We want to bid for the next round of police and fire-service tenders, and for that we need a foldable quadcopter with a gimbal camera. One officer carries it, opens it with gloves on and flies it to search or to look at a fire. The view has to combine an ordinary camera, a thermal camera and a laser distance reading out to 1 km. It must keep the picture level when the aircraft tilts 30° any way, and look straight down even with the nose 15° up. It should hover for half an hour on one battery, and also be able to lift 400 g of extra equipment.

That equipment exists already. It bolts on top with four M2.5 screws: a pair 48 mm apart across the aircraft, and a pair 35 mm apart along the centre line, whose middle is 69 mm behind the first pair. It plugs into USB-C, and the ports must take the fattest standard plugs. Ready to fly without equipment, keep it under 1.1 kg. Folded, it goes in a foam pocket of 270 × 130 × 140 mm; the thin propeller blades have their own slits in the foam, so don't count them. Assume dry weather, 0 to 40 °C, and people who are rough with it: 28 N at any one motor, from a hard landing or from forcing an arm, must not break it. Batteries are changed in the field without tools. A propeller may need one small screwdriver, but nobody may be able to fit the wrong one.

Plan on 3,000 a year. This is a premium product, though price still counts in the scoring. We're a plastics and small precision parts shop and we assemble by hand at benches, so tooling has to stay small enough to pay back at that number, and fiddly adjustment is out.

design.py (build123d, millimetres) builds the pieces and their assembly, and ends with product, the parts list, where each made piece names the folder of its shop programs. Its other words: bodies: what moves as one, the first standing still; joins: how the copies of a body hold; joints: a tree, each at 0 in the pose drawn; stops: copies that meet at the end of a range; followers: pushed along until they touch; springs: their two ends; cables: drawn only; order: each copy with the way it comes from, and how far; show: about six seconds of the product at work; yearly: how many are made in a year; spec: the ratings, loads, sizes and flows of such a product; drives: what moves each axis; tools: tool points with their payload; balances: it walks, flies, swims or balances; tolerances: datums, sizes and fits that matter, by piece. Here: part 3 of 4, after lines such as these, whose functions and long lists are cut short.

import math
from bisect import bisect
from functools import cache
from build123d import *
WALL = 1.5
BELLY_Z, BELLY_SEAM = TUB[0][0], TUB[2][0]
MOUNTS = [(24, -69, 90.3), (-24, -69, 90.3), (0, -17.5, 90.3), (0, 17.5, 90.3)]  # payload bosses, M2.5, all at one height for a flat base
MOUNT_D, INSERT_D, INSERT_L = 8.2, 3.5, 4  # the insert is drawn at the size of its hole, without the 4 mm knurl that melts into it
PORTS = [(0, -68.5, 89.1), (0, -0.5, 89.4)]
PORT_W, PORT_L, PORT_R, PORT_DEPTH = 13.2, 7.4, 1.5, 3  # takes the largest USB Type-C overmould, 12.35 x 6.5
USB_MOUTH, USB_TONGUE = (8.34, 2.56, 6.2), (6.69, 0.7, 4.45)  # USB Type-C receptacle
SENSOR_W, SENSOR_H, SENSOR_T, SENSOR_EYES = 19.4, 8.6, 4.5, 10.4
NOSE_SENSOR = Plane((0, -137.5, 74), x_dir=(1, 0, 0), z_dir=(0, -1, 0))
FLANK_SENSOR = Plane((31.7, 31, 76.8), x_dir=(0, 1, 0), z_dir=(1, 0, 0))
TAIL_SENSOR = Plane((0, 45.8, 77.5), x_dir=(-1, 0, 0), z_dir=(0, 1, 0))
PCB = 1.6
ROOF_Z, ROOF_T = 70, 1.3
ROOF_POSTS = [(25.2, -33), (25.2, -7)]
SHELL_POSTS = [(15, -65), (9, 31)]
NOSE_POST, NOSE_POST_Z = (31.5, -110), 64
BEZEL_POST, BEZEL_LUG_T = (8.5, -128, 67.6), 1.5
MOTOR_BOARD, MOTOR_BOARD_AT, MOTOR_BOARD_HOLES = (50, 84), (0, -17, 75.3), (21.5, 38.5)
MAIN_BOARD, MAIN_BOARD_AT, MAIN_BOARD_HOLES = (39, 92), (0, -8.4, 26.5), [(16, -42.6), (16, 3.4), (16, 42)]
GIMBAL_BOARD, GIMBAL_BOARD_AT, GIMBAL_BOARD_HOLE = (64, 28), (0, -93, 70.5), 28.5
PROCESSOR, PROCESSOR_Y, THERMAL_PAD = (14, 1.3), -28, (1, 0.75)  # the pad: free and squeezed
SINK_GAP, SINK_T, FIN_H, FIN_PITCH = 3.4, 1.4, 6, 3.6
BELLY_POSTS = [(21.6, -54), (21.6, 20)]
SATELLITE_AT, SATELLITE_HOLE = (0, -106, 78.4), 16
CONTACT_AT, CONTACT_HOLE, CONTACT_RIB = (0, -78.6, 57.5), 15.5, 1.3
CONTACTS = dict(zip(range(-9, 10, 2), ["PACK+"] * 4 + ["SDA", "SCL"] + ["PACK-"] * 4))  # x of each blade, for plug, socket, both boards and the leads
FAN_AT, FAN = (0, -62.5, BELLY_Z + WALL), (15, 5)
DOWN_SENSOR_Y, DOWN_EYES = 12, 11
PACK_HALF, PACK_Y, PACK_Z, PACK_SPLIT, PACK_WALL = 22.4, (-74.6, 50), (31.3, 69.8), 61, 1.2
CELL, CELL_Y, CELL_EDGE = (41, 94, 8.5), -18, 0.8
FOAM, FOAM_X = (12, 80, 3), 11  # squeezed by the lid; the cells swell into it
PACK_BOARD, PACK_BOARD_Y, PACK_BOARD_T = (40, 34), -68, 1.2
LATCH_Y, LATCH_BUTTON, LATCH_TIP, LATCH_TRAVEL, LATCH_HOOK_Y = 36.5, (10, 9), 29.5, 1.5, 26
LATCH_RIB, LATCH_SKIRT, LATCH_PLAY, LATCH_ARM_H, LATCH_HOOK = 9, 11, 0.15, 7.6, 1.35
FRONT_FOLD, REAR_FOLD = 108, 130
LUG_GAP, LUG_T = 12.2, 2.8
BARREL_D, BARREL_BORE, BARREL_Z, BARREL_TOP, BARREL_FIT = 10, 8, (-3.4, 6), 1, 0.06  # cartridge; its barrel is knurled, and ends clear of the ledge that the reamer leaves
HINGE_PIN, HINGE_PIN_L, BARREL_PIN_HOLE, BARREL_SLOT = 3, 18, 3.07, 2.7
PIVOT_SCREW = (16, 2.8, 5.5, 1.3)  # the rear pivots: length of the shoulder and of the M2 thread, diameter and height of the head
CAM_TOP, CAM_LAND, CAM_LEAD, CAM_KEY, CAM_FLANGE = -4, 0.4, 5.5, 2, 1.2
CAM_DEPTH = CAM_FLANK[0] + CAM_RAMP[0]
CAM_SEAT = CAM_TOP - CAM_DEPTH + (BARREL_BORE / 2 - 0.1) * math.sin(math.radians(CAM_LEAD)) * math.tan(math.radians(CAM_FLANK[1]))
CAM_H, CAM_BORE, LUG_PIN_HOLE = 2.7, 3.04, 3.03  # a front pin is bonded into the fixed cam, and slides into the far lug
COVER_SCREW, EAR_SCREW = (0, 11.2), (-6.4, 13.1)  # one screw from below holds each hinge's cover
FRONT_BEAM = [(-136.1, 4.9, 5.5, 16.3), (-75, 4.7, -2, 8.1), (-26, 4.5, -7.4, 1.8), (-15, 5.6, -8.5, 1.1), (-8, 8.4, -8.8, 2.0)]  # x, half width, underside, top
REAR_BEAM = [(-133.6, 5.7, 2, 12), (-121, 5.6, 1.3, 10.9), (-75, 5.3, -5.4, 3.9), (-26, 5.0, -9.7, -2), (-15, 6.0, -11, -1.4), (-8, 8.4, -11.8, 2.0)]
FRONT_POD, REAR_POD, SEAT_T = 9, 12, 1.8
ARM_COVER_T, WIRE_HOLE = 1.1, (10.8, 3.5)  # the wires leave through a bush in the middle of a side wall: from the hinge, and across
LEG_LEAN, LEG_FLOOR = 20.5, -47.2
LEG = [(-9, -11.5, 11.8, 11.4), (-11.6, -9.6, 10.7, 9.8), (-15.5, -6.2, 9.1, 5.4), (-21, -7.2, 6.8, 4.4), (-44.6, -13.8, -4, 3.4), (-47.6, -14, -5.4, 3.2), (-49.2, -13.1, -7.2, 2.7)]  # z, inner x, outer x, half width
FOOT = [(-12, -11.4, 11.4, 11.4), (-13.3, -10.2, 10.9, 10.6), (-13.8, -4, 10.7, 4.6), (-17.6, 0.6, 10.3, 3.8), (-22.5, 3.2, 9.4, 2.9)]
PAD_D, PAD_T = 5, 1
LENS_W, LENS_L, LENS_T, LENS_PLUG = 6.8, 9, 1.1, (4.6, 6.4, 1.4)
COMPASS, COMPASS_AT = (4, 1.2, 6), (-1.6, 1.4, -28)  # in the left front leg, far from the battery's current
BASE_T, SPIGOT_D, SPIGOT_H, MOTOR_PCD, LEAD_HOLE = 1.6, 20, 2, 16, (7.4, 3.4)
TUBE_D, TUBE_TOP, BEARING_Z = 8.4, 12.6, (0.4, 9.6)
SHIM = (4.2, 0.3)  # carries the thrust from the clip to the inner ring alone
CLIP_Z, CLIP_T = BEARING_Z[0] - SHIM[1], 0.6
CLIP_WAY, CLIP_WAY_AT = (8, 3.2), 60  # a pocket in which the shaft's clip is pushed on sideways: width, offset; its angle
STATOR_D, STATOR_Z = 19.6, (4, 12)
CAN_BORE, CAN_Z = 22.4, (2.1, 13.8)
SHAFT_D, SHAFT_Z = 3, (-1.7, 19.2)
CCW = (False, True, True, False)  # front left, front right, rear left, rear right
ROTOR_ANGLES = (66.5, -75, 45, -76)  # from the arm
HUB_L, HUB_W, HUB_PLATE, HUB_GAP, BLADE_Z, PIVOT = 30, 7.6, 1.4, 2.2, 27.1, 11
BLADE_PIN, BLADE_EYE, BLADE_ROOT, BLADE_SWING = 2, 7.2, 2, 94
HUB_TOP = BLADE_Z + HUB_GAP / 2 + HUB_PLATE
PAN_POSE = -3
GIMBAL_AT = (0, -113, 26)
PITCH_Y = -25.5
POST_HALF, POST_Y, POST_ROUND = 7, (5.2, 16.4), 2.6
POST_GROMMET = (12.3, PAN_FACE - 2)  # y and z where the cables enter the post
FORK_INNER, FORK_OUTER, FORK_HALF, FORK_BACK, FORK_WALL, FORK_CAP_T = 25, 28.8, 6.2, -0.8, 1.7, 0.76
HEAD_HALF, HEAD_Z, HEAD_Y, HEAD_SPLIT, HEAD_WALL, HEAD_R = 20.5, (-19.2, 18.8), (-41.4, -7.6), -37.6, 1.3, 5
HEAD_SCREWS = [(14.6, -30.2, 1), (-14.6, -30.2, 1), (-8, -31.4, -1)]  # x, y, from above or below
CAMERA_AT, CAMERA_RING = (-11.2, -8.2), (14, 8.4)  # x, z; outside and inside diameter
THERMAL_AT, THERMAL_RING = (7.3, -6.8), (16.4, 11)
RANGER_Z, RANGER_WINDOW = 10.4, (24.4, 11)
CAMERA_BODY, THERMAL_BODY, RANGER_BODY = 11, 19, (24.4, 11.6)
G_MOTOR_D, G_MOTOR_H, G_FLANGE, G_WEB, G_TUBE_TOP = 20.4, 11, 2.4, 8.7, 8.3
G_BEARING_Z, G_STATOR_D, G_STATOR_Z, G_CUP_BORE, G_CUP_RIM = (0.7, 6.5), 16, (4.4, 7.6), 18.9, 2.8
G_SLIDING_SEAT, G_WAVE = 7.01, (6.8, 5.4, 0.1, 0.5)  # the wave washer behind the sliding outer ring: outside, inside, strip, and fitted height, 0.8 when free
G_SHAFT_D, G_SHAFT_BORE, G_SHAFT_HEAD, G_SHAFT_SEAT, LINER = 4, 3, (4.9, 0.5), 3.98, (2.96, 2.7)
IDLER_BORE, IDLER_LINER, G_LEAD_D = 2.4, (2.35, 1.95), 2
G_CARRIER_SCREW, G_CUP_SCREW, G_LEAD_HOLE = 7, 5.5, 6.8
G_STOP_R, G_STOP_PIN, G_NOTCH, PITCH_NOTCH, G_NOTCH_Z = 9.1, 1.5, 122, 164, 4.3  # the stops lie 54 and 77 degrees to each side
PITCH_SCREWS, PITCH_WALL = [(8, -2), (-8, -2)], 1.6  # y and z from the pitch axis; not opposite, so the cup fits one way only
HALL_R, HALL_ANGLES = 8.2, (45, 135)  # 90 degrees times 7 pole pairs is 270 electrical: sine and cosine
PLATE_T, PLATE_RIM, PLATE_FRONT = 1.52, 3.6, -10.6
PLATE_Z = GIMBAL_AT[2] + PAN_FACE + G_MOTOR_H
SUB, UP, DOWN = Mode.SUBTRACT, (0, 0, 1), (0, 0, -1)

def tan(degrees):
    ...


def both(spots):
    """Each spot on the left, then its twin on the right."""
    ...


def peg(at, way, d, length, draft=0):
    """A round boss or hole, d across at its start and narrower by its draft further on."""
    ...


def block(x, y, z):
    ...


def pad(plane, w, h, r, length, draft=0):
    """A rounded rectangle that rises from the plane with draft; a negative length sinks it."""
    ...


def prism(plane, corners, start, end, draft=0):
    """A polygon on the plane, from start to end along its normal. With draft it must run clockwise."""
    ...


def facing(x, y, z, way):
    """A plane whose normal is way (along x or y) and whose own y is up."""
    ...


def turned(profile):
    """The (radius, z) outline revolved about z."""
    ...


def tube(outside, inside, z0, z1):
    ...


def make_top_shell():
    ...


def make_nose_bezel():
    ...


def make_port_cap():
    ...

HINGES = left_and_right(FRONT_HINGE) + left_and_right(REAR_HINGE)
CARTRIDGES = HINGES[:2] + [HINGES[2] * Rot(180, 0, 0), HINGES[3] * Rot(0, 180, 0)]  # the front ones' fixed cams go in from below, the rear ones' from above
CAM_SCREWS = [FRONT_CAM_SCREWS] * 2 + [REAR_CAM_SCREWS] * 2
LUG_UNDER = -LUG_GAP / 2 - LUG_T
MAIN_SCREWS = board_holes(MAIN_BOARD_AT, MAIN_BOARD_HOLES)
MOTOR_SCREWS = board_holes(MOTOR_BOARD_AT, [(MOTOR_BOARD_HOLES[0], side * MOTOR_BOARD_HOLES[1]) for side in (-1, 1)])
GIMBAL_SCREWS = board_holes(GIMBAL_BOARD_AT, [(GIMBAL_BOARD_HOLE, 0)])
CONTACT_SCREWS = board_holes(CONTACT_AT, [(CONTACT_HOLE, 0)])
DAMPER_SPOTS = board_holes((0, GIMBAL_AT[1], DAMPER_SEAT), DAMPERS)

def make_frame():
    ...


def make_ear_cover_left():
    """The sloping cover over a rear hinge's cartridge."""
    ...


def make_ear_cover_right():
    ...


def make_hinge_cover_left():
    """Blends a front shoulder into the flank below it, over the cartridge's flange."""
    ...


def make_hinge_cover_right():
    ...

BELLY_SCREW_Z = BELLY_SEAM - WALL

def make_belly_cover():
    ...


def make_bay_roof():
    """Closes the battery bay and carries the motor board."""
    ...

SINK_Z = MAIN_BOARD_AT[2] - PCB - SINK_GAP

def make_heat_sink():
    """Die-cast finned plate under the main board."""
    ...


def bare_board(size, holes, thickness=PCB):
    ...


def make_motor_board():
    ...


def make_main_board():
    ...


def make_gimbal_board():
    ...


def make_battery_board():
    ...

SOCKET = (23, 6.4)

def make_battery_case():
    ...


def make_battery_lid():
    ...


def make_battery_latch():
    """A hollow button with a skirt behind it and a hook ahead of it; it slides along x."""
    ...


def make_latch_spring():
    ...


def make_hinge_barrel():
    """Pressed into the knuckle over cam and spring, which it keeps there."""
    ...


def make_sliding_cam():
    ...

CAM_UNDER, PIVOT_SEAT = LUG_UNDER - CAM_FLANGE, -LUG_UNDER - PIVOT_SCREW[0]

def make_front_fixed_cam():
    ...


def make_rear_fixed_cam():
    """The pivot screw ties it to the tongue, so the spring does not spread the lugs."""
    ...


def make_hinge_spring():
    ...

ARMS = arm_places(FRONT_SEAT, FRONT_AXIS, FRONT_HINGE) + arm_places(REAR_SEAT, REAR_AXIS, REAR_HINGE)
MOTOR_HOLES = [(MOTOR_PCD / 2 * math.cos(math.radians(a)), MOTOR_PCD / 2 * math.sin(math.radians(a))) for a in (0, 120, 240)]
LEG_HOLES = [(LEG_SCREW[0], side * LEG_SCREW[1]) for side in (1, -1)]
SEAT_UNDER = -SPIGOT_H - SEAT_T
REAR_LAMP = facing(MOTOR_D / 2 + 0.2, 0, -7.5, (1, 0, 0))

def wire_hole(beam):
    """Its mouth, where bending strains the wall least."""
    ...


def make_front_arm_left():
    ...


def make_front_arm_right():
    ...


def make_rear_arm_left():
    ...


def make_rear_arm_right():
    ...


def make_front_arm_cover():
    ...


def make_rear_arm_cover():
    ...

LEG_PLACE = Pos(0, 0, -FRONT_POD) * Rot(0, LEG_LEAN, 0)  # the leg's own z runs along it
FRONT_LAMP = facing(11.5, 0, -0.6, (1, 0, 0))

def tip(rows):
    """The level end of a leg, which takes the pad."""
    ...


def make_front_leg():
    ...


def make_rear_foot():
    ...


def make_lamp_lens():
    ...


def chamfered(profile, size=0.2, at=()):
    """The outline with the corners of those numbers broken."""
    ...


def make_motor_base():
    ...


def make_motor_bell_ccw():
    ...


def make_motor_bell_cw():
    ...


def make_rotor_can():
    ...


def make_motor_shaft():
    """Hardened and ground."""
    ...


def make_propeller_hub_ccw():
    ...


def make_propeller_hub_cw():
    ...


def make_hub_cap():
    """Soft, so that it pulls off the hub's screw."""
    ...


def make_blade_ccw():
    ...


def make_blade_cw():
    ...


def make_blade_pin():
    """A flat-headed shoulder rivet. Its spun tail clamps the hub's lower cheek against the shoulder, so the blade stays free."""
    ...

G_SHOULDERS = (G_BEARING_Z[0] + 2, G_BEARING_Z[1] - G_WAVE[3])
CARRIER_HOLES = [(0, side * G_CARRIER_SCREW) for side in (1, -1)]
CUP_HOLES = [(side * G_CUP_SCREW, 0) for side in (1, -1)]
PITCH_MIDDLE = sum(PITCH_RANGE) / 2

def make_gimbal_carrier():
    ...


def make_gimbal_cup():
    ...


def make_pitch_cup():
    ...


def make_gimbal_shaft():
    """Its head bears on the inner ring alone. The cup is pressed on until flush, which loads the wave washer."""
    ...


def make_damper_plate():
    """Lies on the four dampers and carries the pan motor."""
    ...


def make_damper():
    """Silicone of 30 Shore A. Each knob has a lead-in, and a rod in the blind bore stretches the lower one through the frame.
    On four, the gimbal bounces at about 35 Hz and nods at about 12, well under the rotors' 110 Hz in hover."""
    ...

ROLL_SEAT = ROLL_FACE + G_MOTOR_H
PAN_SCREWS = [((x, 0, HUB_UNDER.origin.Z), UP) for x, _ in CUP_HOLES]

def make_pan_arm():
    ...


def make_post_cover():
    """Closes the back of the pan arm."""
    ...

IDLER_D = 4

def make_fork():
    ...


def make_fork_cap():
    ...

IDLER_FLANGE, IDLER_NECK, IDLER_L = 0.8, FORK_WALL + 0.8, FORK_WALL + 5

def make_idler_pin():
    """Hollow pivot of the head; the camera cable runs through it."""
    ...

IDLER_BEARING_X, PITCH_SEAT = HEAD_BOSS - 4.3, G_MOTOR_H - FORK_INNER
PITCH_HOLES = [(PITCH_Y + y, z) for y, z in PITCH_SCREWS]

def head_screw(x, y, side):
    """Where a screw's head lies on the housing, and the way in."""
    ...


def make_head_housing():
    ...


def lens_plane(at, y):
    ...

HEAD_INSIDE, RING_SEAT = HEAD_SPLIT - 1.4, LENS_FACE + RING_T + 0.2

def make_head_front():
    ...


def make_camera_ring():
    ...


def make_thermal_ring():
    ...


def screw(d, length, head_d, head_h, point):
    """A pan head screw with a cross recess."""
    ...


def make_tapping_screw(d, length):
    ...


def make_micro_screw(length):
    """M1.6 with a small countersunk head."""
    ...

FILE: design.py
def make_pivot_screw():
    """A shoulder screw with a low head."""
    shoulder, thread, head_d, head_h = PIVOT_SCREW
    with BuildPart() as part:
        add(screw(2, shoulder + thread, head_d, head_h, 0.24))
        add(peg((0, 0, 0), DOWN, HINGE_PIN, shoulder))
    return part.part


def make_dowel(d, length):
    return turned(chamfered([(0, 0), (d / 2, 0), (d / 2, length), (0, length)], at=(1, 2)))


def make_clip(groove, outside):
    with BuildPart() as clip:
        with BuildSketch():
            Circle(outside / 2)
            Circle(groove / 2, mode=SUB)
            Rectangle(outside, 0.8 * groove, align=(Align.MAX, Align.CENTER), mode=SUB)
        extrude(amount=CLIP_T)
    return clip.part


def make_stator(d, z, slots, coil_end, coil_from):
    """Laminated teeth, each with its coil."""
    r = d / 2
    with BuildPart() as stator:
        with BuildSketch(Plane.XY.offset(z[0])):
            Circle(r)
            Circle(r - 0.7, mode=SUB)
            with PolarLocations(r, slots, 180 / slots):
                Rectangle(3, 1, mode=SUB)
            Circle(coil_from - 0.1)
            with PolarLocations(r - 3, slots):
                Rectangle(5, 1.3)
            Circle(TUBE_D / 2, mode=SUB)
        extrude(amount=z[1] - z[0])
        coil = pad(facing(coil_from, 0, sum(z) / 2, (1, 0, 0)), 2.4, z[1] - z[0] + 2 * coil_end, 1.1, r - 1 - coil_from)
        add([Rot(0, 0, i * 360 / slots) * coil for i in range(slots)])
    return stator.part


def make_magnet_ring(outside, inside, z):
    """Fourteen poles."""
    with BuildPart() as magnets:
        add(tube(outside, inside, *z))
        with PolarLocations(inside / 2, 14):
            Box(outside - inside - 0.6, 0.6, 40, mode=SUB)
    return magnets.part


def make_antenna():
    """It stands on the floor of the leg."""
    foot, lean = LEG_FLOOR, 22 * tan(LEG_LEAN)
    return prism(Plane.XZ, [(-11.8, foot), (-7.8, foot), (lean - 7.8, foot + 22), (lean - 11.8, foot + 22)], -PCB / 2, PCB / 2)


def make_hall_board():
    with BuildPart() as board:
        add(tube(18.2, 9.7, G_FLANGE, G_FLANGE + 0.6))
        add([peg((x, y, 0), UP, d, 4) for x, y, d in ((-G_LEAD_HOLE, 0, 3), (G_STOP_R, 0, G_STOP_PIN + 0.1), *((x, y, 2.4) for x, y in CARRIER_HOLES))], mode=SUB)
        add([Rot(0, 0, angle) * Pos(HALL_R, 0, G_FLANGE + 0.6) * make_box(1.4, 2, 0.6, 0) for angle in HALL_ANGLES])
    return board.part


def make_wave_washer():
    """As fitted: the bearing has pressed it down from its free height."""
    outside, inside, strip, fitted = G_WAVE
    crest = fitted - strip
    wave = list(zip((-3.5, -2.9, -2, 0, 2, 2.9, 3.5), (crest, crest, 0, crest, 0, crest, crest)))
    with BuildPart() as washer:
        add(tube(outside, inside, 0, fitted))
        add(prism(Plane.XZ, wave + [(x, z + strip) for x, z in wave[::-1]], -outside, outside), mode=Mode.INTERSECT)
    return washer.part


def make_obstacle_sensor():
    with BuildPart() as sensor:
        add(pad(Plane.XY, SENSOR_W - 0.1, SENSOR_H - 0.1, SENSOR_H / 2 - 0.15, -SENSOR_T))
        for x in (SENSOR_EYES / 2, -SENSOR_EYES / 2):
            add([Pos(x, 0) * tube(7.6, 6.8, -0.4, 0), peg((x, 0, 0), DOWN, 4.8, 1.2, 25)], mode=SUB)
            add(Pos(x, 0) * turned([(0, -1.3), (1.6, -1.3), (1.2, -0.7), (0, -0.5)]))
    return sensor.part


def make_box(w, l, h, r=0.5):
    return pad(Plane.XY, w, l, r, h)


def make_payload_socket():
    """Its flange is bonded under the port."""
    w, h, deep = USB_MOUTH
    with BuildPart() as socket:
        add([make_box(PORT_W + 2, PORT_L + 2, -0.8, PORT_R + 1), make_box(w + 1.4, h + 1.6, -deep - 1.2, 1.6)])
        add(make_box(w, h, -deep, h / 2 - 0.05), mode=SUB)
        add(Pos(0, 0, -deep) * make_box(*USB_TONGUE, 0))
    return socket.part


def make_down_sensor():
    with BuildPart() as sensor:
        add(make_box(14, 22, 4.6))
        add([peg((0, side * DOWN_EYES / 2, 0), DOWN, 6.8, 1.2) for side in (1, -1)])
    return sensor.part


def make_fan():
    size, depth = FAN
    with BuildPart() as fan:
        add(pad(facing(0, -depth / 2, size / 2, (0, 1, 0)), size, size, 1.5, depth))
        add(peg((0, -depth, size / 2), (0, 1, 0), size - 1.4, 2 * depth), mode=SUB)
        add(peg((0, -depth / 2, size / 2), (0, 1, 0), 6.4, depth))
        add([Pos(0, 0, size / 2) * Rot(0, a, 0) * Rot(35, 0, 0) * block((2.5, size / 2 - 0.5), (-1.8, 1.8), (-0.25, 0.25)) for a in range(0, 360, 72)])
    return fan.part


def make_satellite_module():
    with BuildPart() as module:
        add(Pos(0, 0, -1) * bare_board((2 * SATELLITE_HOLE + 5, 24), both([(SATELLITE_HOLE, 0)]), 1))
        add([make_box(18, 18, 4, 2), Pos(0, -3, -2.2) * make_box(12, 12, 1.2)])
    return module.part


def make_contact_block():
    with BuildPart() as contacts:
        add(block((-SOCKET[0] / 2 - 0.5, SOCKET[0] / 2 + 0.5), (-3.6, PACK_Y[0] - CONTACT_AT[1]), (0, 8)))
        add(bare_board((2 * CONTACT_HOLE + 5, 6), both([(CONTACT_HOLE, 0)])))
        add([block((x - 0.3, x + 0.3), (0, 8), (1.9, 5.1)) for x in CONTACTS])
    return contacts.part


def make_battery_socket():
    with BuildPart() as socket:
        add(block((-SOCKET[0] / 2, SOCKET[0] / 2), (PACK_Y[0] + 0.1, PACK_BOARD_Y - PACK_BOARD_T), (-SOCKET[1] / 2, SOCKET[1] / 2)))
        add([block((x - 0.3, x + 0.4), (PACK_Y[0], PACK_Y[0] + 4.4), (-1.8, 1.8)) for x in CONTACTS], mode=SUB)
    return socket.part


def make_cell():
    with BuildPart() as cell:
        add(make_box(*CELL, 2))
        fillet(cell.edges().filter_by(Plane.XY), CELL_EDGE)
    return cell.part


def make_power_button():
    return turned([(0, 1), (3, 1), (3, 0.6), (5, 0.6), (5, 0), (4, 0), (4, -PACK_WALL - 0.1), (5, -PACK_WALL - 0.1), (5, -6), (0, -6)])


def make_camera_module():
    with BuildPart() as camera:
        add([peg((0, 0, 0), UP, CAMERA_RING[1] + 1.8, 1.5), Pos(0, 0, -2.4) * make_box(CAMERA_BODY, CAMERA_BODY, 2.4)])
    return camera.part


def make_thermal_core():
    with BuildPart() as core:
        add([peg((0, 0, -7), UP, THERMAL_RING[1] + 1.8, 8.5), Pos(0, 0, -24) * make_box(THERMAL_BODY, THERMAL_BODY, 17, 2)])
    return core.part


def make_rangefinder():
    with BuildPart() as finder:
        add(Pos(0, 0, -25) * make_box(*RANGER_BODY, 25, 1))
        add([peg((x, 0, 0), DOWN, 8, 1) for x in (-5.4, 5.4)], mode=SUB)
    return finder.part


# ======== Where the pieces stand ========
def aim(at, way):
    """A screw's place: its head bears at this point, and it is driven along way."""
    return Plane(at, z_dir=-Vector(way)).location


ROTORS = [arm * Rot(0, 0, angle) for arm, angle in zip(ARMS, ROTOR_ANGLES)]
BLADES = [rotor * Rot(0, 0, turn) * Pos(PIVOT, 0, BLADE_Z) for rotor in ROTORS for turn in (0, 180)]
FOLDS = (FRONT_FOLD, -FRONT_FOLD, -REAR_FOLD, REAR_FOLD)
BARRELS = [place * Rot(0, 0, -turn * fold / 2) for place, fold, turn in zip(CARTRIDGES, FOLDS, (1, 1, -1, -1))]

LAMPS = [arm * LEG_PLACE * FRONT_LAMP.location for arm in ARMS[:2]] + [arm * REAR_LAMP.location for arm in ARMS[2:]]
GIMBAL = Pos(GIMBAL_AT) * Rot(0, 0, PAN_POSE)
# each gimbal motor's carrier, then its cup: pan, roll, pitch
CARRIERS = [Plane((0, GIMBAL_AT[1], PLATE_Z), x_dir=(1, 0, 0), z_dir=DOWN).location, GIMBAL * Plane((0, ROLL_SEAT, 0), x_dir=DOWN, z_dir=(0, -1, 0)).location,
            GIMBAL * Plane((-FORK_INNER, PITCH_Y, 0), x_dir=(0, -1, 0), z_dir=(1, 0, 0)).location]
CUPS = [CARRIERS[0] * Rot(0, 0, -PAN_POSE), CARRIERS[1], CARRIERS[2] * Rot(0, 0, -PITCH_MIDDLE)]
BUSHES = [arm * facing(x, side * (y - 0.25), z, (0, -side, 0)).location for arm, side, (x, y, z) in zip(ARMS, (1, -1, 1, -1), map(wire_hole, [FRONT_BEAM] * 2 + [REAR_BEAM] * 2))]
PROBE_AT = (-2.6, CELL_Y - CELL[1] / 2 + 9, PACK_Z[0] + PACK_WALL + 4 * CELL[2])
IDLER = GIMBAL * Plane((FORK_INNER + FORK_WALL, PITCH_Y, 0), x_dir=UP, z_dir=(1, 0, 0)).location
LATCHES = [Pos(0, LATCH_Y, PACK_SPLIT) * Rot(0, turn, 0) for turn in (0, 180)]
MAIN_PLACE = Pos(MAIN_BOARD_AT) * Rot(0, 180, 0)
PACK_BOARD_PLACE = facing(0, PACK_BOARD_Y, PACK_Z[0] + PACK_WALL + PACK_BOARD[1] / 2, (0, -1, 0)).location
SENSORS = [NOSE_SENSOR.location, FLANK_SENSOR.location, facing(-FLANK_SENSOR.origin.X, *tuple(FLANK_SENSOR.origin)[1:], (-1, 0, 0)).location, TAIL_SENSOR.location]
SCREWS = {
    "Leg screw": [arm * aim((x, y, z), UP) for arm, z in zip(ARMS, [-FRONT_POD - WALL] * 2 + [FOOT[1][0]] * 2) for x, y in LEG_HOLES],
    "Bezel screw": [aim((x, y, z + BEZEL_LUG_T), DOWN) for x, y, z in both([BEZEL_POST])],
    "Contact screw": [aim((x, y, z + PCB), DOWN) for x, y, z in CONTACT_SCREWS],
    "Roof screw": [aim((x, y, ROOF_Z + ROOF_T), DOWN) for x, y in both(ROOF_POSTS)],
    "Board screw": [aim((x, y, z + PCB), DOWN) for x, y, z in MOTOR_SCREWS + GIMBAL_SCREWS] + [aim((x, y, z - PCB), UP) for x, y, z in MAIN_SCREWS[4:]]
    + [aim((x, y, z - 1), UP) for x, y, z in both([(SATELLITE_HOLE, *SATELLITE_AT[1:])])],
    "Shell screw": [aim((x, y, NOSE_POST_Z - WALL), UP) for x, y in both([NOSE_POST])] + [aim((x, y, ROOF_Z + 1.6), UP) for x, y in both(SHELL_POSTS)],
    "Belly screw": [aim((x, y, BELLY_SCREW_Z), UP) for x, y in both(BELLY_POSTS)]}

if __name__ == "__main__":
    tapping, long_tapping, short_tapping, ear_screw = (make_tapping_screw(*size) for size in ((1.7, 6), (1.7, 10), (1.4, 4), (1.4, 6)))
    m2, m16, micro = screw(2, 5, 4, 1.6, 0.24), screw(1.6, 4, 3.2, 1.3, 0.2), make_micro_screw(3.5)
    barrel, sliding_cam, hinge_spring, hinge_pin = make_hinge_barrel(), make_sliding_cam(), make_hinge_spring(), make_dowel(HINGE_PIN, HINGE_PIN_L)
    front_cam, rear_cam = make_front_fixed_cam(), make_rear_fixed_cam()
    front_cover, rear_cover, leg, foot = make_front_arm_cover(), make_rear_arm_cover(), make_front_leg(), make_rear_foot()
    lens, lamp, rubber_pad, antenna = make_lamp_lens(), make_box(4.2, 3.4, -1), peg((0, 0, 0), DOWN, PAD_D, PAD_T), make_antenna()
    base, can, shaft, clip, shim = make_motor_base(), make_rotor_can(), make_motor_shaft(), make_clip(2.3, 6), tube(SHIM[0], SHAFT_D + 0.02, 0, SHIM[1])
    ccw_bell, cw_bell, ccw_hub, cw_hub = make_motor_bell_ccw(), make_motor_bell_cw(), make_propeller_hub_ccw(), make_propeller_hub_cw()
    stator, magnets = make_stator(STATOR_D, STATOR_Z, 12, 1.4, 5.5), make_magnet_ring(CAN_BORE - 0.04, STATOR_D + 0.5, STATOR_Z)
    outer, inner = tube(7, 4.6, 0, 3), tube(4.3, SHAFT_D, 0, 3)
    hub_cap, pin, ccw, cw = make_hub_cap(), make_blade_pin(), make_blade_ccw(), make_blade_cw()
    carrier, cup, g_shaft, wave, stop_pin, hall = make_gimbal_carrier(), make_gimbal_cup(), make_gimbal_shaft(), make_wave_washer(), make_dowel(G_STOP_PIN, 4), make_hall_board()
    g_stator, g_magnets = make_stator(G_STATOR_D, G_STATOR_Z, 12, 0.8, 5.1), make_magnet_ring(G_CUP_BORE - 0.04, G_STATOR_D + 0.5, G_STATOR_Z)
    g_outer, g_inner, g_shim = tube(7, 5.3, 0, 2), tube(5, G_SHAFT_D, 0, 2), tube(5, G_SHAFT_D + 0.02, G_BEARING_Z[1] + 2, G_WEB)
    pivot_screw, bush = make_pivot_screw(), tube(WIRE_HOLE[1] + 0.1, 3.1, 0, 3)
    damper, fork_cap, port_cap, sensor, insert = make_damper(), make_fork_cap(), make_port_cap(), make_obstacle_sensor(), tube(INSERT_D, 2.5, -INSERT_L, 0)
    cell, latch, latch_spring, port_socket = make_cell(), make_battery_latch(), make_latch_spring(), make_payload_socket()
    foam, grommet, sleeve, liner = make_box(*FOAM, 0), tube(LEAD_HOLE[1] + 0.1, 2.7, -2, 2), tube(G_LEAD_D + 0.1, 1.5, -FORK_WALL, 5 - FORK_WALL), tube(*LINER, 0, G_MOTOR_H)
    assembly = Compound(children=[
        Location() * make_frame(),  # Frame-1
        Location() * make_top_shell(),  # Top shell-1
        Location() * make_nose_bezel(),  # Nose bezel-1
        Location() * make_belly_cover(),  # Belly cover-1
        Location() * make_bay_roof(),  # Bay roof-1
        HINGES[2] * make_ear_cover_left(),  # Ear cover left-1
        HINGES[3] * make_ear_cover_right(),  # Ear cover right-1
        HINGES[0] * make_hinge_cover_left(),  # Hinge cover left-1
        HINGES[1] * make_hinge_cover_right(),  # Hinge cover right-1
        *[Pos(at) * port_cap for at in PORTS],  # Port cap
        *[Pos(x, y, z - PORT_DEPTH) * port_socket for x, y, z in PORTS],  # Payload socket
        *[Pos(at) * insert for at in MOUNTS],  # Payload insert
        *[place * sensor for place in SENSORS],  # Obstacle sensor
        Pos(0, DOWN_SENSOR_Y, BELLY_Z + WALL) * make_down_sensor(),  # Downward sensor-1
        Pos(SATELLITE_AT) * make_satellite_module(),  # Satellite module-1
        Pos(MOTOR_BOARD_AT) * make_motor_board(),  # Motor board-1
        MAIN_PLACE * make_main_board(),  # Main board-1
        Pos(GIMBAL_BOARD_AT) * make_gimbal_board(),  # Gimbal board-1
        Pos(0, PROCESSOR_Y, MAIN_BOARD_AT[2] - PCB) * make_box(PROCESSOR[0], PROCESSOR[0], -PROCESSOR[1], 0),  # Video processor-1
        Pos(0, PROCESSOR_Y, MAIN_BOARD_AT[2] - PCB - PROCESSOR[1]) * make_box(13, 13, -THERMAL_PAD[0], 0),  # Thermal pad-1
        Location() * make_heat_sink(),  # Heat sink-1
        Pos(FAN_AT) * make_fan(),  # Fan-1
        Pos(CONTACT_AT) * make_contact_block(),  # Contact block-1
        Location() * make_battery_case(),  # Battery case-1
        Location() * make_battery_lid(),  # Battery lid-1
        *[Pos(0, CELL_Y, PACK_Z[0] + PACK_WALL + i * CELL[2]) * cell for i in range(4)],  # Cell
        *[Pos(x, CELL_Y, PACK_Z[0] + PACK_WALL + 4 * CELL[2]) * foam for x in (FOAM_X, -FOAM_X)],  # Cell foam
        Pos(PROBE_AT) * make_box(4, 10, 0.5),  # Cell thermistor-1
        PACK_BOARD_PLACE * make_battery_board(),  # Battery board-1
        Pos(0, 0, PACK_SPLIT) * make_battery_socket(),  # Battery socket-1
        facing(0, PACK_Y[1], PACK_SPLIT, (0, 1, 0)).location * make_power_button(),  # Power button-1
        *[place * latch for place in LATCHES],  # Battery latch
        *[place * Pos(LATCH_RIB, 0, 0) * Rot(0, 90, 0) * latch_spring for place in LATCHES],  # Latch spring
        ARMS[0] * make_front_arm_left(),  # Front arm left-1
        ARMS[1] * make_front_arm_right(),  # Front arm right-1
        ARMS[2] * make_rear_arm_left(),  # Rear arm left-1
        ARMS[3] * make_rear_arm_right(),  # Rear arm right-1
        *[arm * front_cover for arm in ARMS[:2]],  # Front arm cover
        *[arm * rear_cover for arm in ARMS[2:]],  # Rear arm cover
        *[arm * LEG_PLACE * leg for arm in ARMS[:2]],  # Front leg
        *[arm * foot for arm in ARMS[2:]],  # Rear foot
        *[arm * tip(rows) * rubber_pad for arm, rows in zip(ARMS, (LEG, LEG, FOOT, FOOT))],  # Foot pad
        *[arm * antenna for arm in ARMS[:2]],  # Antenna
        ARMS[0] * Pos(COMPASS_AT) * make_box(*COMPASS, 0),  # Compass-1
        *[place * bush for place in BUSHES],  # Wire bush
        *[place * lens for place in LAMPS],  # Lamp lens
        *[place * Pos(0, 0, -LENS_PLUG[2]) * lamp for place in LAMPS],  # Lamp
        *[place * barrel for place in BARRELS],  # Hinge barrel
        *[place * Pos(0, 0, CAM_SEAT) * sliding_cam for place in BARRELS],  # Sliding cam
        *[place * Pos(0, 0, CAM_SEAT + CAM_H) * hinge_spring for place in BARRELS],  # Hinge spring
        *[place * front_cam for place in CARTRIDGES[:2]],  # Front fixed cam
        *[place * rear_cam for place in CARTRIDGES[2:]],  # Rear fixed cam
        *[place * Pos(0, 0, LUG_UNDER - 0.2) * hinge_pin for place in CARTRIDGES[:2]],  # Hinge pin
        *[place * Pos(0, 0, -LUG_UNDER) * pivot_screw for place in CARTRIDGES[2:]],  # Pivot screw, thread lock
        *[place * aim((*at, LUG_UNDER - CAM_FLANGE), UP) * short_tapping for place, screws in zip(CARTRIDGES, CAM_SCREWS) for at in screws],  # Hinge screw
        *[hinge * aim((*COVER_SCREW, LUG_UNDER - CAM_FLANGE), UP) * short_tapping for hinge in HINGES[:2]],  # Hinge screw
        *[hinge * aim((side * EAR_SCREW[0], EAR_SCREW[1], LUG_GAP / 2 + EAR_SCREW[0] * tan(0.6)), UP) * ear_screw for hinge, side in zip(HINGES[2:], (1, -1))],  # Ear screw
        *[arm * base for arm in ARMS],  # Motor base
        *[arm * Pos(-LEAD_HOLE[0], 0) * grommet for arm in ARMS],  # Grommet
        *[arm * stator for arm in ARMS],  # Motor stator
        *[arm * Pos(0, 0, z) * outer for arm in ARMS for z in BEARING_Z],  # Motor bearing outer
        *[rotor * Pos(0, 0, z) * inner for rotor in ROTORS for z in BEARING_Z],  # Motor bearing inner
        *[arm * aim((x, y, SEAT_UNDER), UP) * m2 for arm in ARMS for x, y in MOTOR_HOLES],  # Motor screw, thread lock
        *[rotor * shaft for rotor in ROTORS],  # Motor shaft
        *[arm * Rot(0, 0, CLIP_WAY_AT) * Pos(0, 0, CLIP_Z - CLIP_T - 0.05) * clip for arm in ARMS],  # Motor clip
        *[arm * Pos(0, 0, CLIP_Z) * shim for arm in ARMS],  # Motor shim
        *[rotor * ccw_bell for rotor, hand in zip(ROTORS, CCW) if hand],  # Motor bell CCW
        *[rotor * cw_bell for rotor, hand in zip(ROTORS, CCW) if not hand],  # Motor bell CW
        *[rotor * can for rotor in ROTORS],  # Rotor can
        *[rotor * magnets for rotor in ROTORS],  # Motor magnet ring
        *[rotor * ccw_hub for rotor, hand in zip(ROTORS, CCW) if hand],  # Propeller hub CCW
        *[rotor * cw_hub for rotor, hand in zip(ROTORS, CCW) if not hand],  # Propeller hub CW
        *[rotor * aim((0, 0, HUB_TOP - 1.7), DOWN) * m2 for rotor in ROTORS],  # Hub screw, thread lock
        *[rotor * hub_cap for rotor in ROTORS],  # Hub cap
        *[place * Pos(0, 0, HUB_TOP - BLADE_Z - 0.6) * pin for place in BLADES],  # Blade pin
        *[place * ccw for k, place in enumerate(BLADES) if CCW[k // 2]],  # Blade CCW
        *[place * cw for k, place in enumerate(BLADES) if not CCW[k // 2]],  # Blade CW
        *[Pos(x, y, z + WALL) * damper for x, y, z in DAMPER_SPOTS],  # Damper
        Pos(0, GIMBAL_AT[1], PLATE_Z) * make_damper_plate(),  # Damper plate-1
        *[place * carrier for place in CARRIERS],  # Gimbal carrier
        *[place * Pos(-G_LEAD_HOLE, 0) * sleeve for place in CARRIERS],  # Lead sleeve
        *[place * g_stator for place in CARRIERS],  # Gimbal stator
        *[place * hall for place in CARRIERS],  # Angle sensor
        *[place * Pos(G_STOP_R, 0, 0.1) * stop_pin for place in CARRIERS],  # Stop pin
        *[place * Pos(0, 0, z) * g_outer for place in CARRIERS for z in G_BEARING_Z],  # Gimbal bearing outer
        *[place * Pos(0, 0, z) * g_inner for place in CUPS for z in G_BEARING_Z],  # Gimbal bearing inner
        *[place * cup for place in CUPS[:2]],  # Gimbal cup
        CUPS[2] * make_pitch_cup(),  # Pitch cup-1
        *[GIMBAL * aim((PITCH_SEAT + PITCH_WALL - 0.2, y, z), (-1, 0, 0)) * m16 for y, z in PITCH_HOLES],  # Pitch screw, thread lock
        *[place * g_magnets for place in CUPS],  # Gimbal magnet ring
        *[place * g_shaft for place in CUPS],  # Gimbal shaft
        *[place * liner for place in CUPS[:2]],  # Shaft liner
        *[place * Pos(0, 0, G_SHOULDERS[1]) * wave for place in CARRIERS],  # Wave washer
        *[place * g_shim for place in CUPS],  # Gimbal shim
        *[place * aim((x, y, -under), UP) * m16 for place, under in zip(CARRIERS, (PLATE_T, 1.4, FORK_WALL)) for x, y in CARRIER_HOLES],  # Carrier screw, thread lock
        *[GIMBAL * aim(*spot) * make_micro_screw(5) for spot in PAN_SCREWS],  # Pan screw, thread lock
        GIMBAL * make_pan_arm(),  # Pan arm-1
        GIMBAL * facing(0, POST_GROMMET[0], POST_GROMMET[1], (0, 1, 0)).location * grommet,  # Grommet-5
        GIMBAL * facing(0, POST_Y[1], 0, (0, 1, 0)).location * make_post_cover(),  # Post cover-1
        GIMBAL * make_fork(),  # Fork-1
        *[GIMBAL * aim((0, FORK_BACK, x), (0, 1, 0)) * make_micro_screw(5) for x, _ in CUP_HOLES],  # Fork screw, thread lock
        *[GIMBAL * Plane((side * FORK_OUTER, PITCH_Y, 0), x_dir=(0, 1, 0), z_dir=(side, 0, 0)).location * fork_cap for side in (1, -1)],  # Fork cap
        IDLER * make_idler_pin(),  # Idler pin-1
        IDLER * tube(*IDLER_LINER, -IDLER_L, IDLER_FLANGE),  # Idler liner-1
        *[IDLER * aim((x, y, IDLER_FLANGE), DOWN) * make_micro_screw(2.5) for x, y in CUP_HOLES],  # Idler screw, thread lock
        GIMBAL * Pos(IDLER_BEARING_X, PITCH_Y, 0) * Rot(0, 90, 0) * tube(9, 5.9, 0, 4),  # Idler bearing outer-1
        GIMBAL * Pos(IDLER_BEARING_X, PITCH_Y, 0) * Rot(0, 90, 0) * tube(5.6, IDLER_D, 0, 4),  # Idler bearing inner-1
        GIMBAL * make_head_housing(),  # Head housing-1
        GIMBAL * make_head_front(),  # Head front-1
        *[GIMBAL * aim(*head_screw(*spot)) * micro for spot in HEAD_SCREWS],  # Head screw, thread lock
        GIMBAL * lens_plane(CAMERA_AT, RING_SEAT).location * make_camera_ring(),  # Camera ring-1
        GIMBAL * lens_plane(THERMAL_AT, RING_SEAT).location * make_thermal_ring(),  # Thermal ring-1
        GIMBAL * lens_plane(CAMERA_AT, RING_SEAT).location * peg((0, 0, 0), DOWN, CAMERA_RING[1] + 1.9, 0.8),  # Camera window-1
        GIMBAL * lens_plane(THERMAL_AT, RING_SEAT).location * peg((0, 0, 0), DOWN, THERMAL_RING[1] + 1.9, 0.8),  # Thermal window-1
        GIMBAL * lens_plane((0, RANGER_Z), HEAD_Y[0] + 2.4).location * make_box(RANGER_WINDOW[0] - 2.7, RANGER_WINDOW[1] - 2.3, 1, 1.8),  # Rangefinder window-1
        GIMBAL * lens_plane(CAMERA_AT, HEAD_INSIDE).location * make_camera_module(),  # Camera module-1
        GIMBAL * lens_plane(THERMAL_AT, HEAD_INSIDE).location * make_thermal_core(),  # Thermal core-1
        GIMBAL * lens_plane((0, RANGER_Z), HEAD_INSIDE).location * make_rangefinder(),  # Rangefinder-1
        GIMBAL * lens_plane((0, 0), HEAD_Y[1] - HEAD_WALL - 0.3).location * make_box(22, 22, 2.4),  # Head gyro module-1
        *[place * tapping for places in SCREWS.values() for place in places],  # Body screw
        *[aim((x, y, SINK_Z - SINK_T), UP) * long_tapping for x, y, z in MAIN_SCREWS[:4]],  # Sink screw
    ])


# ======== The product ========
def of(name, *numbers):
    return [f"{name}-{n}" for n in numbers]


def nth(name, k, each=1):
    """The copies that belong to the k-th arm, rotor or motor."""
    return of(name, *range(k * each + 1, (k + 1) * each + 1))


def point(place, *at):
    return [round(v, 3) for v in (place * Pos(*at)).position]


def heading(place, *way):
    return [round(v, 5) for v in ((place * Pos(*way)).position - place.position).normalized()]


def put(copies, way, travel=30, place=Location()):
    return {"put": [copies] if isinstance(copies, str) else copies, "from": heading(place, *way), "travel": travel}


def clip_on(copy, place):
    """Up into its pocket, then sideways into the shaft's groove."""
    return {"put": [copy], "path": [[round(v, 3) for v in Vector(heading(place, *way)) * far] for way, far in (((1, 0, 0), CLIP_WAY[1]), (DOWN, 5))]}


def group(name, first, *rest):
    return {"group": name, "steps": [{"put": [first]}, *rest]}


def made(material, finish, *names, **more):
    return {name: {"folder": name.lower().replace(" ", "_"), "material": material, "finish": finish, **more} for name in names}


def bought(what, material, finish, grams, **more):
    return {"bought": what, "material": material, "finish": finish, "grams": grams, **more}


def thread(male, d, start, end):
    return {"male": male, "d": d, "pitch": {1.6: 0.35, 2: 0.4}[d], "from": list(start), "to": list(end)}


def tapped(d, holes, top, bottom):
    return [thread(False, d, (x, y, top), (x, y, bottom)) for x, y in holes]


def micro_screws(length):
    return bought(f"small-head countersunk screw M1.6x{length}, head 2.6 x 0.5", "steel", "blackened steel", 0.06, threads=[thread(True, 1.6, (0, 0, -0.5), (0, 0, -length))])


GREY, DARK, BLACK, CHARCOAL = "#68696b plastic", "#3a3b3d plastic", "#1d1d1f plastic", "#232325 paint"
ROTOR_MOTOR = "frameless brushless motor 2008, 12 slots, 14 poles, 920 rpm/V, 15.4 V 14 A"
GIMBAL_MOTOR = "frameless brushless gimbal motor 1603, 12 slots, 14 poles, 15.4 V 0.8 A"
PIECES = {
    **made("PA6-GF30", DARK, "Frame", "Front arm left", "Front arm right", "Rear arm left", "Rear arm right", "Front arm cover", "Rear arm cover"),
    **made("PC-ABS", GREY, "Top shell", "Nose bezel"),
    **made("PC-ABS", DARK, "Belly cover", "Ear cover left", "Ear cover right", "Hinge cover left", "Hinge cover right", "Front leg", "Rear foot", "Bay roof"),
    **made("PC-ABS V0", DARK, "Battery case", "Battery lid"),
    **made("PC-ABS", BLACK, "Battery latch"),
    **made("TPU", "#58595b rubber", "Port cap"),
    **made("TPU", "#303133 rubber", "Hub cap"),
    **made("silicone", "black rubber", "Damper"),
    **made("PC", "#2c2c2e plastic", "Lamp lens"),  # smoked: it looks dark until the lamp is lit
    **made("PA6-GF30", "#47484a plastic", "Blade CCW", "Blade CW"),
    **made("PA6-GF30", "#303133 plastic", "Propeller hub CCW", "Propeller hub CW"),
    **made("aluminium A380", "aluminium", "Heat sink"),
    **made("aluminium A380", CHARCOAL, "Pan arm", "Fork", "Head housing"),
    **made("aluminium A380", CHARCOAL, "Head front", threads=[thread(False, 1.6, at, Vector(at) + Vector(way) * 3.6) for at, way in (head_screw(*screw) for screw in HEAD_SCREWS)]),
    **made("aluminium 5052-H32", "#3a3b3d paint", "Post cover", "Fork cap"),
    **made("aluminium 5052-H32", "aluminium", "Damper plate"),
    **made("aluminium 6061-T6", "#2c2d2f anodised aluminium", "Motor base", "Gimbal carrier", "Camera ring", "Thermal ring"),
    **made("aluminium 6061-T6", "aluminium", "Motor bell CCW", "Motor bell CW", "Hinge barrel", "Idler pin"),
    **made("free-cutting steel 11SMnPb30", "#2c2d2f paint", "Rotor can", "Gimbal cup", "Pitch cup"),
    **made("stainless steel 304", "stainless steel", "Blade pin", set=True),
    **made("stainless steel 420", "stainless steel", "Sliding cam", "Front fixed cam", "Motor shaft", "Gimbal shaft"),
    **made("stainless steel 420", "stainless steel", "Rear fixed cam", threads=tapped(2, [(0, 0)], PIVOT_SEAT, CAM_UNDER)),
    **made("spring steel", "steel", "Hinge spring", "Latch spring"),
    **made("FR4", "green", "Motor board", "Main board", "Gimbal board", "Battery board"),
    "Payload socket": bought("sealed USB-C socket on a lead", "steel", "stainless steel", 1),
    "Payload insert": {"bought": f"INSERT M2.5x{INSERT_L}"},
    "Obstacle sensor": bought("two-eyed time-of-flight sensor 3.3 to 5 V 0.1 W", "PC", BLACK, 1.2),
    "Downward sensor": bought("optical flow and height sensor 3.3 V 0.3 W", "PC", BLACK, 2),
    "Satellite module": bought("GNSS receiver with patch antenna, 3.3 V 0.15 W", "ceramic", "#c9b8a0 plastic", 9),
    "Compass": bought("three-axis compass module, 3.3 to 5 V 0.01 W", "FR4", "green", 0.1),
    "Video processor": bought("video link system-in-package, 14 x 14 BGA, 3 W", "epoxy", BLACK, 0.6),
    "Thermal pad": bought("thermal pad 13 x 13 x 1, 6 W/mK", "silicone", "#7f9cc0 rubber", 0.5),
    "Fan": bought("fan 15 x 15 x 5, 5 V 0.3 W", "PBT", BLACK, 1.5),
    "Contact block": bought("ten-blade battery plug, 15 A a blade, 60 A", "PBT", BLACK, 3.6),
    "Battery socket": bought("ten-blade battery socket, 15 A a blade, 60 A", "PBT", BLACK, 2.4),
    "Power button": bought("sealed push button 8 mm, 24 V 50 mA", "PC", BLACK, 0.8),
    "Cell": bought("lithium polymer pouch cell 3.85 V 5 Ah, 8.5 x 41 x 94", "aluminium laminate", "aluminium", 72),
    "Cell thermistor": bought("film thermistor 10k NTC on a lead", "polyimide", "orange plastic", 0.05),
    "Cell foam": bought("self-adhesive foam strip 12 x 80 x 3", "foam", "black rubber", 0.3),
    "Grommet": bought("silicone sleeve 3.5 x 2.7, 4 long", "silicone", "black rubber", 0.02),
    "Wire bush": bought("silicone sleeve 3.6 x 3.1, 3 long", "silicone", "black rubber", 0.01),
    "Lead sleeve": bought("silicone sleeve 2.1 x 1.5, 5 long", "silicone", "black rubber", 0.01),
    "Shaft liner": bought("nylon tube 2.96 x 2.7, 11 long", "PA12", "white plastic", 0.02),
    "Idler liner": bought("nylon tube 2.35 x 1.95, 7.5 long", "PA12", "white plastic", 0.01),
    "Foot pad": {"bought": f"FOOT {PAD_D}x{PAD_T}"},
    "Antenna": bought("dipole antenna strip 2.4 and 5.8 GHz", "FR4", "green", 0.3),
    "Lamp": bought("LED module 5 V 0.2 W", "FR4", "white plastic", 0.1),
    "Hinge pin": {"bought": f"ISO2338 {HINGE_PIN}x{HINGE_PIN_L}"},
    "Pivot screw, thread lock": bought("low-head shoulder screw 3 x 16, M2 x 2.8", "steel", "blackened steel", 1.1, threads=[thread(True, 2, (0, 0, -PIVOT_SCREW[0]), (0, 0, -sum(PIVOT_SCREW[:2])))]),
    "Stop pin": {"bought": f"ISO2338 {G_STOP_PIN}x4"},
    "Motor stator": bought(ROTOR_MOTOR, "electrical steel", "copper", 14),
    "Motor magnet ring": bought(ROTOR_MOTOR, "NdFeB", "nickel", 4.2),
    "Motor bearing outer": {"bought": "BEARING 683"},
    "Motor bearing inner": {"bought": "BEARING 683"},
    "Motor clip": {"bought": "DIN6799 2.3", "flexible": True},
    "Motor shim": bought("hardened bearing shim 3 x 4.2 x 0.3", "steel", "steel", 0.02),
    "Gimbal stator": bought(GIMBAL_MOTOR, "electrical steel", "copper", 3.6),
    "Gimbal magnet ring": bought(GIMBAL_MOTOR, "NdFeB", "nickel", 1.5),
    "Angle sensor": bought("ring encoder with two linear Hall sensors, 3.3 V", "FR4", "green", 0.2),
    "Gimbal bearing outer": bought("ball bearing 674, 4 x 7 x 2", "steel", "steel", 0.16),
    "Gimbal bearing inner": bought("ball bearing 674, 4 x 7 x 2", "steel", "steel", 0.1),
    "Gimbal shim": bought("hardened bearing shim 4 x 5 x 0.2", "steel", "steel", 0.01),
    "Wave washer": bought("bearing preload wave washer 6.8 x 5.4 x 0.1, 0.8 free, 6 N at 0.5", "spring steel", "steel", 0.01, flexible=True),
    "Idler bearing outer": {"bought": "BEARING 684"},
    "Idler bearing inner": {"bought": "BEARING 684"},
    "Camera window": bought("coated glass window 10.3 x 0.8", "glass", "#39424f glass", 0.2),
    "Thermal window": bought("germanium window 12.9 x 0.8", "germanium", "#56634a glass", 0.6),
    "Rangefinder window": bought("mirror-coated glass filter 21.7 x 8.7 x 1", "glass", "chrome", 0.5),  # a mirror to the eye, clear to the laser's infrared
    "Camera module": bought("48 MP camera module, 3.3 V 0.6 W", "PC", BLACK, 2),
    "Thermal core": bought("640 x 512 thermal camera core with 9.1 mm lens, 3.3 V 0.8 W", "aluminium", BLACK, 16),
    "Rangefinder": bought("1500 m laser rangefinder module, 3.3 V 0.6 W", "aluminium", BLACK, 11),
    "Head gyro module": bought("gyro and video serialiser module, 3.3 V 0.4 W", "FR4", "green", 2.5),
    "Motor screw, thread lock": {"bought": "ISO7045 M2x5"},
    "Hub screw, thread lock": bought("pan head screw M2x5 with a dry thread-lock patch", "steel", "blackened steel", 0.24, threads=[thread(True, 2, (0, 0, 0), (0, 0, -5))]),
    "Carrier screw, thread lock": {"bought": "ISO7045 M1.6x4"},
    "Pitch screw, thread lock": {"bought": "ISO7045 M1.6x4"},
    "Pan screw, thread lock": micro_screws(5),
    "Fork screw, thread lock": micro_screws(5),
    "Idler screw, thread lock": micro_screws(2.5),
    "Head screw, thread lock": micro_screws(3.5),
    "Hinge screw": {"bought": "TAPPING 1.4x4"},
    "Ear screw": {"bought": "TAPPING 1.4x6"},
    "Body screw": {"bought": "TAPPING 1.7x6"},
    "Sink screw": {"bought": "TAPPING 1.7x10"}}

CORNERS, AXES = ("front left", "front right", "rear left", "rear right"), ("pan", "roll", "pitch")
ARM_NAMES = [f"{name.split()[0].capitalize()} arm {name.split()[1]}-1" for name in CORNERS]
ARM_COVERS, LEGS = of("Front arm cover", 1, 2) + of("Rear arm cover", 1, 2), of("Front leg", 1, 2) + of("Rear foot", 1, 2)
FIXED_CAMS = of("Front fixed cam", 1, 2) + of("Rear fixed cam", 1, 2)
BLADE_NAMES, BELLS, HUBS = ([f"{name} {'CCW' if hand else 'CW'}-{each * CCW[:k].count(hand) + i + 1}" for k, hand in enumerate(CCW) for i in range(each)]
                            for name, each in (("Blade", 2), ("Motor bell", 1), ("Propeller hub", 1)))
CUP_NAMES, PIVOTS = of("Gimbal cup", 1, 2) + ["Pitch cup-1"], of("Hinge pin", 1, 2) + of("Pivot screw, thread lock", 1, 2)
SCREW_USES = [use for use, places in SCREWS.items() for _ in places]
HEAD_PARTS = ["Head front-1", "Camera ring-1", "Thermal ring-1", "Camera window-1", "Thermal window-1", "Rangefinder window-1", "Camera module-1", "Thermal core-1", "Rangefinder-1"]


def body_screws(use):
    return [f"Body screw-{n + 1}" for n, its in enumerate(SCREW_USES) if its == use]


def pick(k, *names, each=1):
    return [copy for name in names for copy in nth(name, k, each)]


def gimbal_stator(k):
    return pick(k, "Gimbal carrier", "Lead sleeve", "Gimbal stator", "Angle sensor", "Stop pin", "Wave washer") + pick(k, "Gimbal bearing outer", "Carrier screw, thread lock", each=2)


def gimbal_rotor(k):
    return [CUP_NAMES[k]] + pick(k, "Gimbal magnet ring", "Gimbal shaft", "Gimbal shim") + nth("Gimbal bearing inner", k, 2) + nth("Shaft liner", k)[:k < 2]

BODIES = {
    "frame": ["Frame-1"],
    "battery": ["Battery case-1", "Battery lid-1", "Battery board-1", "Battery socket-1", "Power button-1", "Cell thermistor-1", *of("Cell", 1, 2, 3, 4), *pick(0, "Cell foam", "Latch spring", each=2)],
    "left latch": ["Battery latch-1"],
    "right latch": ["Battery latch-2"],
    "pan arm": gimbal_rotor(0) + gimbal_stator(1) + ["Pan arm-1", "Grommet-5", "Post cover-1", *of("Pan screw, thread lock", 1, 2)],
    "fork": gimbal_rotor(1) + gimbal_stator(2) + ["Fork-1", "Idler pin-1", "Idler liner-1", "Idler bearing inner-1", *pick(0, "Fork screw, thread lock", "Fork cap", "Idler screw, thread lock", each=2)],
    "head": gimbal_rotor(2) + HEAD_PARTS + ["Head housing-1", "Head gyro module-1", "Idler bearing outer-1", *of("Head screw, thread lock", 1, 2, 3), *of("Pitch screw, thread lock", 1, 2)]}
JOINS = [
    *[[insert, "Top shell-1", "press"] for insert in of("Payload insert", 1, 2, 3, 4)],  # knurled, and melted in with a hot tip
    *[[part, "Top shell-1", "glue"] for part in of("Payload socket", 1, 2) + of("Obstacle sensor", 2, 3, 4)],
    ["Obstacle sensor-1", "Nose bezel-1", "glue"],
    ["Downward sensor-1", "Belly cover-1", "glue"], ["Fan-1", "Belly cover-1", "glue"],  # on double-sided tape, so that they can be changed
    ["Video processor-1", "Main board-1", "solder"], ["Thermal pad-1", "Video processor-1", "glue"],  # the pad sticks by its own tack
    ["Battery lid-1", "Battery case-1", "weld"],  # ultrasonically, like the arm covers; the ridges that melt are not drawn
    ["Battery socket-1", "Battery board-1", "solder"], ["Cell-1", "Battery case-1", "glue"],
    *[[f"Cell-{n + 1}", f"Cell-{n}", "glue"] for n in (1, 2, 3)], *[[strip, "Cell-4", "glue"] for strip in of("Cell foam", 1, 2) + ["Cell thermistor-1"]],
    ["Compass-1", "Antenna-1", "glue"],
    ["Grommet-5", "Pan arm-1", "glue"],  # bedded in silicone adhesive
    ["Idler liner-1", "Idler pin-1", "glue"], *[[f"Shaft liner-{n}", f"Gimbal shaft-{n}", "glue"] for n in (1, 2)],
    *[[damper, holder, "snap"] for damper in of("Damper", 1, 2, 3, 4) for holder in ("Frame-1", "Damper plate-1")],
    ["Post cover-1", "Pan arm-1", "glue"], *[[cap, "Fork-1", "glue"] for cap in of("Fork cap", 1, 2)],  # on double-sided tape: they peel off the screws
    ["Head gyro module-1", "Head housing-1", "glue"], ["Idler bearing outer-1", "Head housing-1", "press"],
    ["Idler bearing inner-1", "Idler pin-1", "press"],  # a push fit that leaves the head free along its axis
    *[[part, "Head front-1", "glue"] for part in HEAD_PARTS[1:]]]
JOINTS, STOPS, FOLLOWERS, SPRINGS, DRIVES, ORDER = [], [], [], [], [], []


def stowed(k):
    """Before an arm folds, its blades are swung together; a front arm waits for the rear one."""
    corner, side = CORNERS[k], -1 if k % 2 else 1
    pose = {f"{corner} rotor": side * (110 if k < 2 else 58) - ROTOR_ANGLES[k], f"{corner} blade 1": side * 90, f"{corner} blade 2": -side * 90}
    return {**stowed(k + 2), f"{CORNERS[k + 2]} fold": FOLDS[k + 2], **pose} if k < 2 else pose


for k, corner in enumerate(CORNERS):
    arm, rotor, cam, fold, n = f"{corner} arm", f"{corner} rotor", f"{corner} cam", f"{corner} fold", k + 1
    BODIES[arm] = [ARM_NAMES[k], ARM_COVERS[k], LEGS[k], *pick(k, "Foot pad", "Lamp lens", "Lamp", "Hinge barrel", "Hinge spring", "Motor base", "Grommet", "Wire bush", "Motor stator"),
                   *nth("Motor bearing outer", k, 2), *nth("Motor screw, thread lock", k, 3), *body_screws("Leg screw")[2 * k:2 * n], *nth("Antenna", k)[:k < 2], *["Compass-1"] * (k == 0)]
    BODIES[cam] = nth("Sliding cam", k)
    BODIES[rotor] = [BELLS[k], HUBS[k]] + pick(k, "Motor shaft", "Motor clip", "Motor shim", "Rotor can", "Motor magnet ring", "Hub screw, thread lock", "Hub cap") + pick(k, "Motor bearing inner", "Blade pin", each=2)
    JOINTS += [
        {"name": fold, "type": "hinge", "on": "frame", "moves": arm, "at": point(HINGES[k]), "axis": heading(HINGES[k], *UP), "range": sorted((0, FOLDS[k])), "lifted": True,
         "after": stowed(k), "holds_by": [f"Sliding cam-{n}", FIXED_CAMS[k]]},
        {"name": cam, "type": "slide", "on": arm, "moves": cam, "at": point(BARRELS[k]), "axis": heading(BARRELS[k], *UP), "range": [CAM_TOP - CAM_DEPTH - CAM_SEAT, CAM_TOP - CAM_SEAT + 0.1]},
        {"name": rotor, "type": "hinge", "on": arm, "moves": rotor, "at": point(ARMS[k]), "axis": heading(ARMS[k], *UP)}]
    STOPS += [{"joint": fold, "at": at, "between": [ARM_NAMES[k], "Frame-1"]} for at in (0, FOLDS[k])]
    FOLLOWERS.append({"joint": cam, "between": [f"Sliding cam-{n}", FIXED_CAMS[k]], "toward": -1})
    SPRINGS.append({"copy": f"Hinge spring-{n}", "from": [cam, point(BARRELS[k], 0, 0, CAM_SEAT + CAM_H)], "to": [arm, point(BARRELS[k], 0, 0, BARREL_Z[1] - BARREL_TOP)]})
    DRIVES.append({"joint": rotor, "by": pick(k, "Motor stator", "Motor magnet ring"), "rated": 0.05, "peak": 0.13, "speed": 12400 * 6})
    JOINS += [[ARM_COVERS[k], ARM_NAMES[k], "weld"], [f"Foot pad-{n}", LEGS[k], "glue"], [f"Lamp lens-{n}", (LEGS if k < 2 else ARM_NAMES)[k], "glue"], [f"Lamp-{n}", f"Lamp lens-{n}", "glue"],
              [f"Hinge barrel-{n}", ARM_NAMES[k], "press"], [f"Wire bush-{n}", ARM_NAMES[k], "press"], [f"Grommet-{n}", f"Motor base-{n}", "press"], [f"Motor stator-{n}", f"Motor base-{n}", "glue"],
              [f"Motor shaft-{n}", BELLS[k], "press"], [f"Motor clip-{n}", f"Motor shaft-{n}", "snap"], [f"Rotor can-{n}", BELLS[k], "glue"],
              [f"Motor magnet ring-{n}", f"Rotor can-{n}", "glue"], [f"Hub cap-{n}", HUBS[k], "snap"], *[[f"Antenna-{n}", LEGS[k], "glue"], [PIVOTS[k], FIXED_CAMS[k], "glue"]] * (k < 2)]
    for i in (2 * k, 2 * k + 1):
        blade = f"{corner} blade {i % 2 + 1}"
        BODIES[blade] = [BLADE_NAMES[i]]
        JOINTS.append({"name": blade, "type": "hinge", "on": rotor, "moves": blade, "at": point(BLADES[i]), "axis": heading(BLADES[i], *UP), "range": [-BLADE_SWING, BLADE_SWING], "holds_by": "load"})
        # the inner rings of all motors are push fits, kept between the shaft's collar or head and its shim
        JOINS += [[f"Motor bearing outer-{i + 1}", f"Motor base-{n}", "press"], [f"Motor bearing inner-{i + 1}", f"Motor shaft-{n}", "press"], [f"Blade pin-{i + 1}", HUBS[k], "stake"]]
    bearings = [of("Motor bearing outer", i) + of("Motor bearing inner", i) for i in (2 * k + 1, 2 * n)]
    lamp_steps = [put(f"Lamp-{n}", DOWN, 10, LAMPS[k])]
    ORDER += [
        group(f"{corner} bell", BELLS[k], *(put(f"{name}-{n}", DOWN, 25, ARMS[k]) for name in ("Motor shaft", "Rotor can", "Motor magnet ring"))),
        # the shaft goes through the upper bearing while a sleeve in the open bore backs its inner ring; the lower bearing follows, pushed on both rings
        group(f"{corner} motor", f"Motor base-{n}", put(f"Grommet-{n}", DOWN, 6, ARMS[k]), put(f"Motor stator-{n}", UP, 15, ARMS[k]), put(bearings[1], UP, 10, ARMS[k]), put(f"@{corner} bell", UP, 25, ARMS[k]),
              put(bearings[0], DOWN, 10, ARMS[k]), put(f"Motor shim-{n}", DOWN, 6, ARMS[k]), clip_on(f"Motor clip-{n}", ARMS[k] * Rot(0, 0, CLIP_WAY_AT))),
        group(f"{corner} lamp", f"Lamp lens-{n}", *lamp_steps),
        # the cover is welded on last, over the leads that have been laid in the open channel
        group(f"{corner} limb", ARM_NAMES[k], *(put(f"{name}-{n}", UP, 15, BARRELS[k]) for name in ("Sliding cam", "Hinge spring", "Hinge barrel")), put(f"Wire bush-{n}", DOWN, 6, BUSHES[k]),
              put(f"@{corner} motor", UP, 10, ARMS[k]), put(nth("Motor screw, thread lock", k, 3), DOWN, 15, ARMS[k]),
              put(f"@{corner} leg" if k < 2 else LEGS[k], DOWN, 10, ARMS[k]), put(body_screws("Leg screw")[2 * k:2 * n], DOWN, 12, ARMS[k]),
              put(f"Foot pad-{n}", DOWN, 5, ARMS[k]), put(f"@{corner} lamp", UP, 8, LAMPS[k]), put(ARM_COVERS[k], DOWN, 10, ARMS[k])),
        group(f"{corner} propeller", HUBS[k], *(put(BLADE_NAMES[i], (1, 0, 0), 15, BLADES[i]) for i in (2 * k, 2 * k + 1)), put(nth("Blade pin", k, 2), UP, 8, ARMS[k]))]
    if k < 2:
        strips = [put(strip, UP, 45, ARMS[k] * LEG_PLACE) for strip in [f"Antenna-{n}"] + ["Compass-1"] * (k == 0)]
        ORDER[-3:-3] = [group(f"{corner} leg", LEGS[k], *strips), group(f"{corner} pivot", FIXED_CAMS[k], put(PIVOTS[k], UP, 10, CARTRIDGES[k]))]
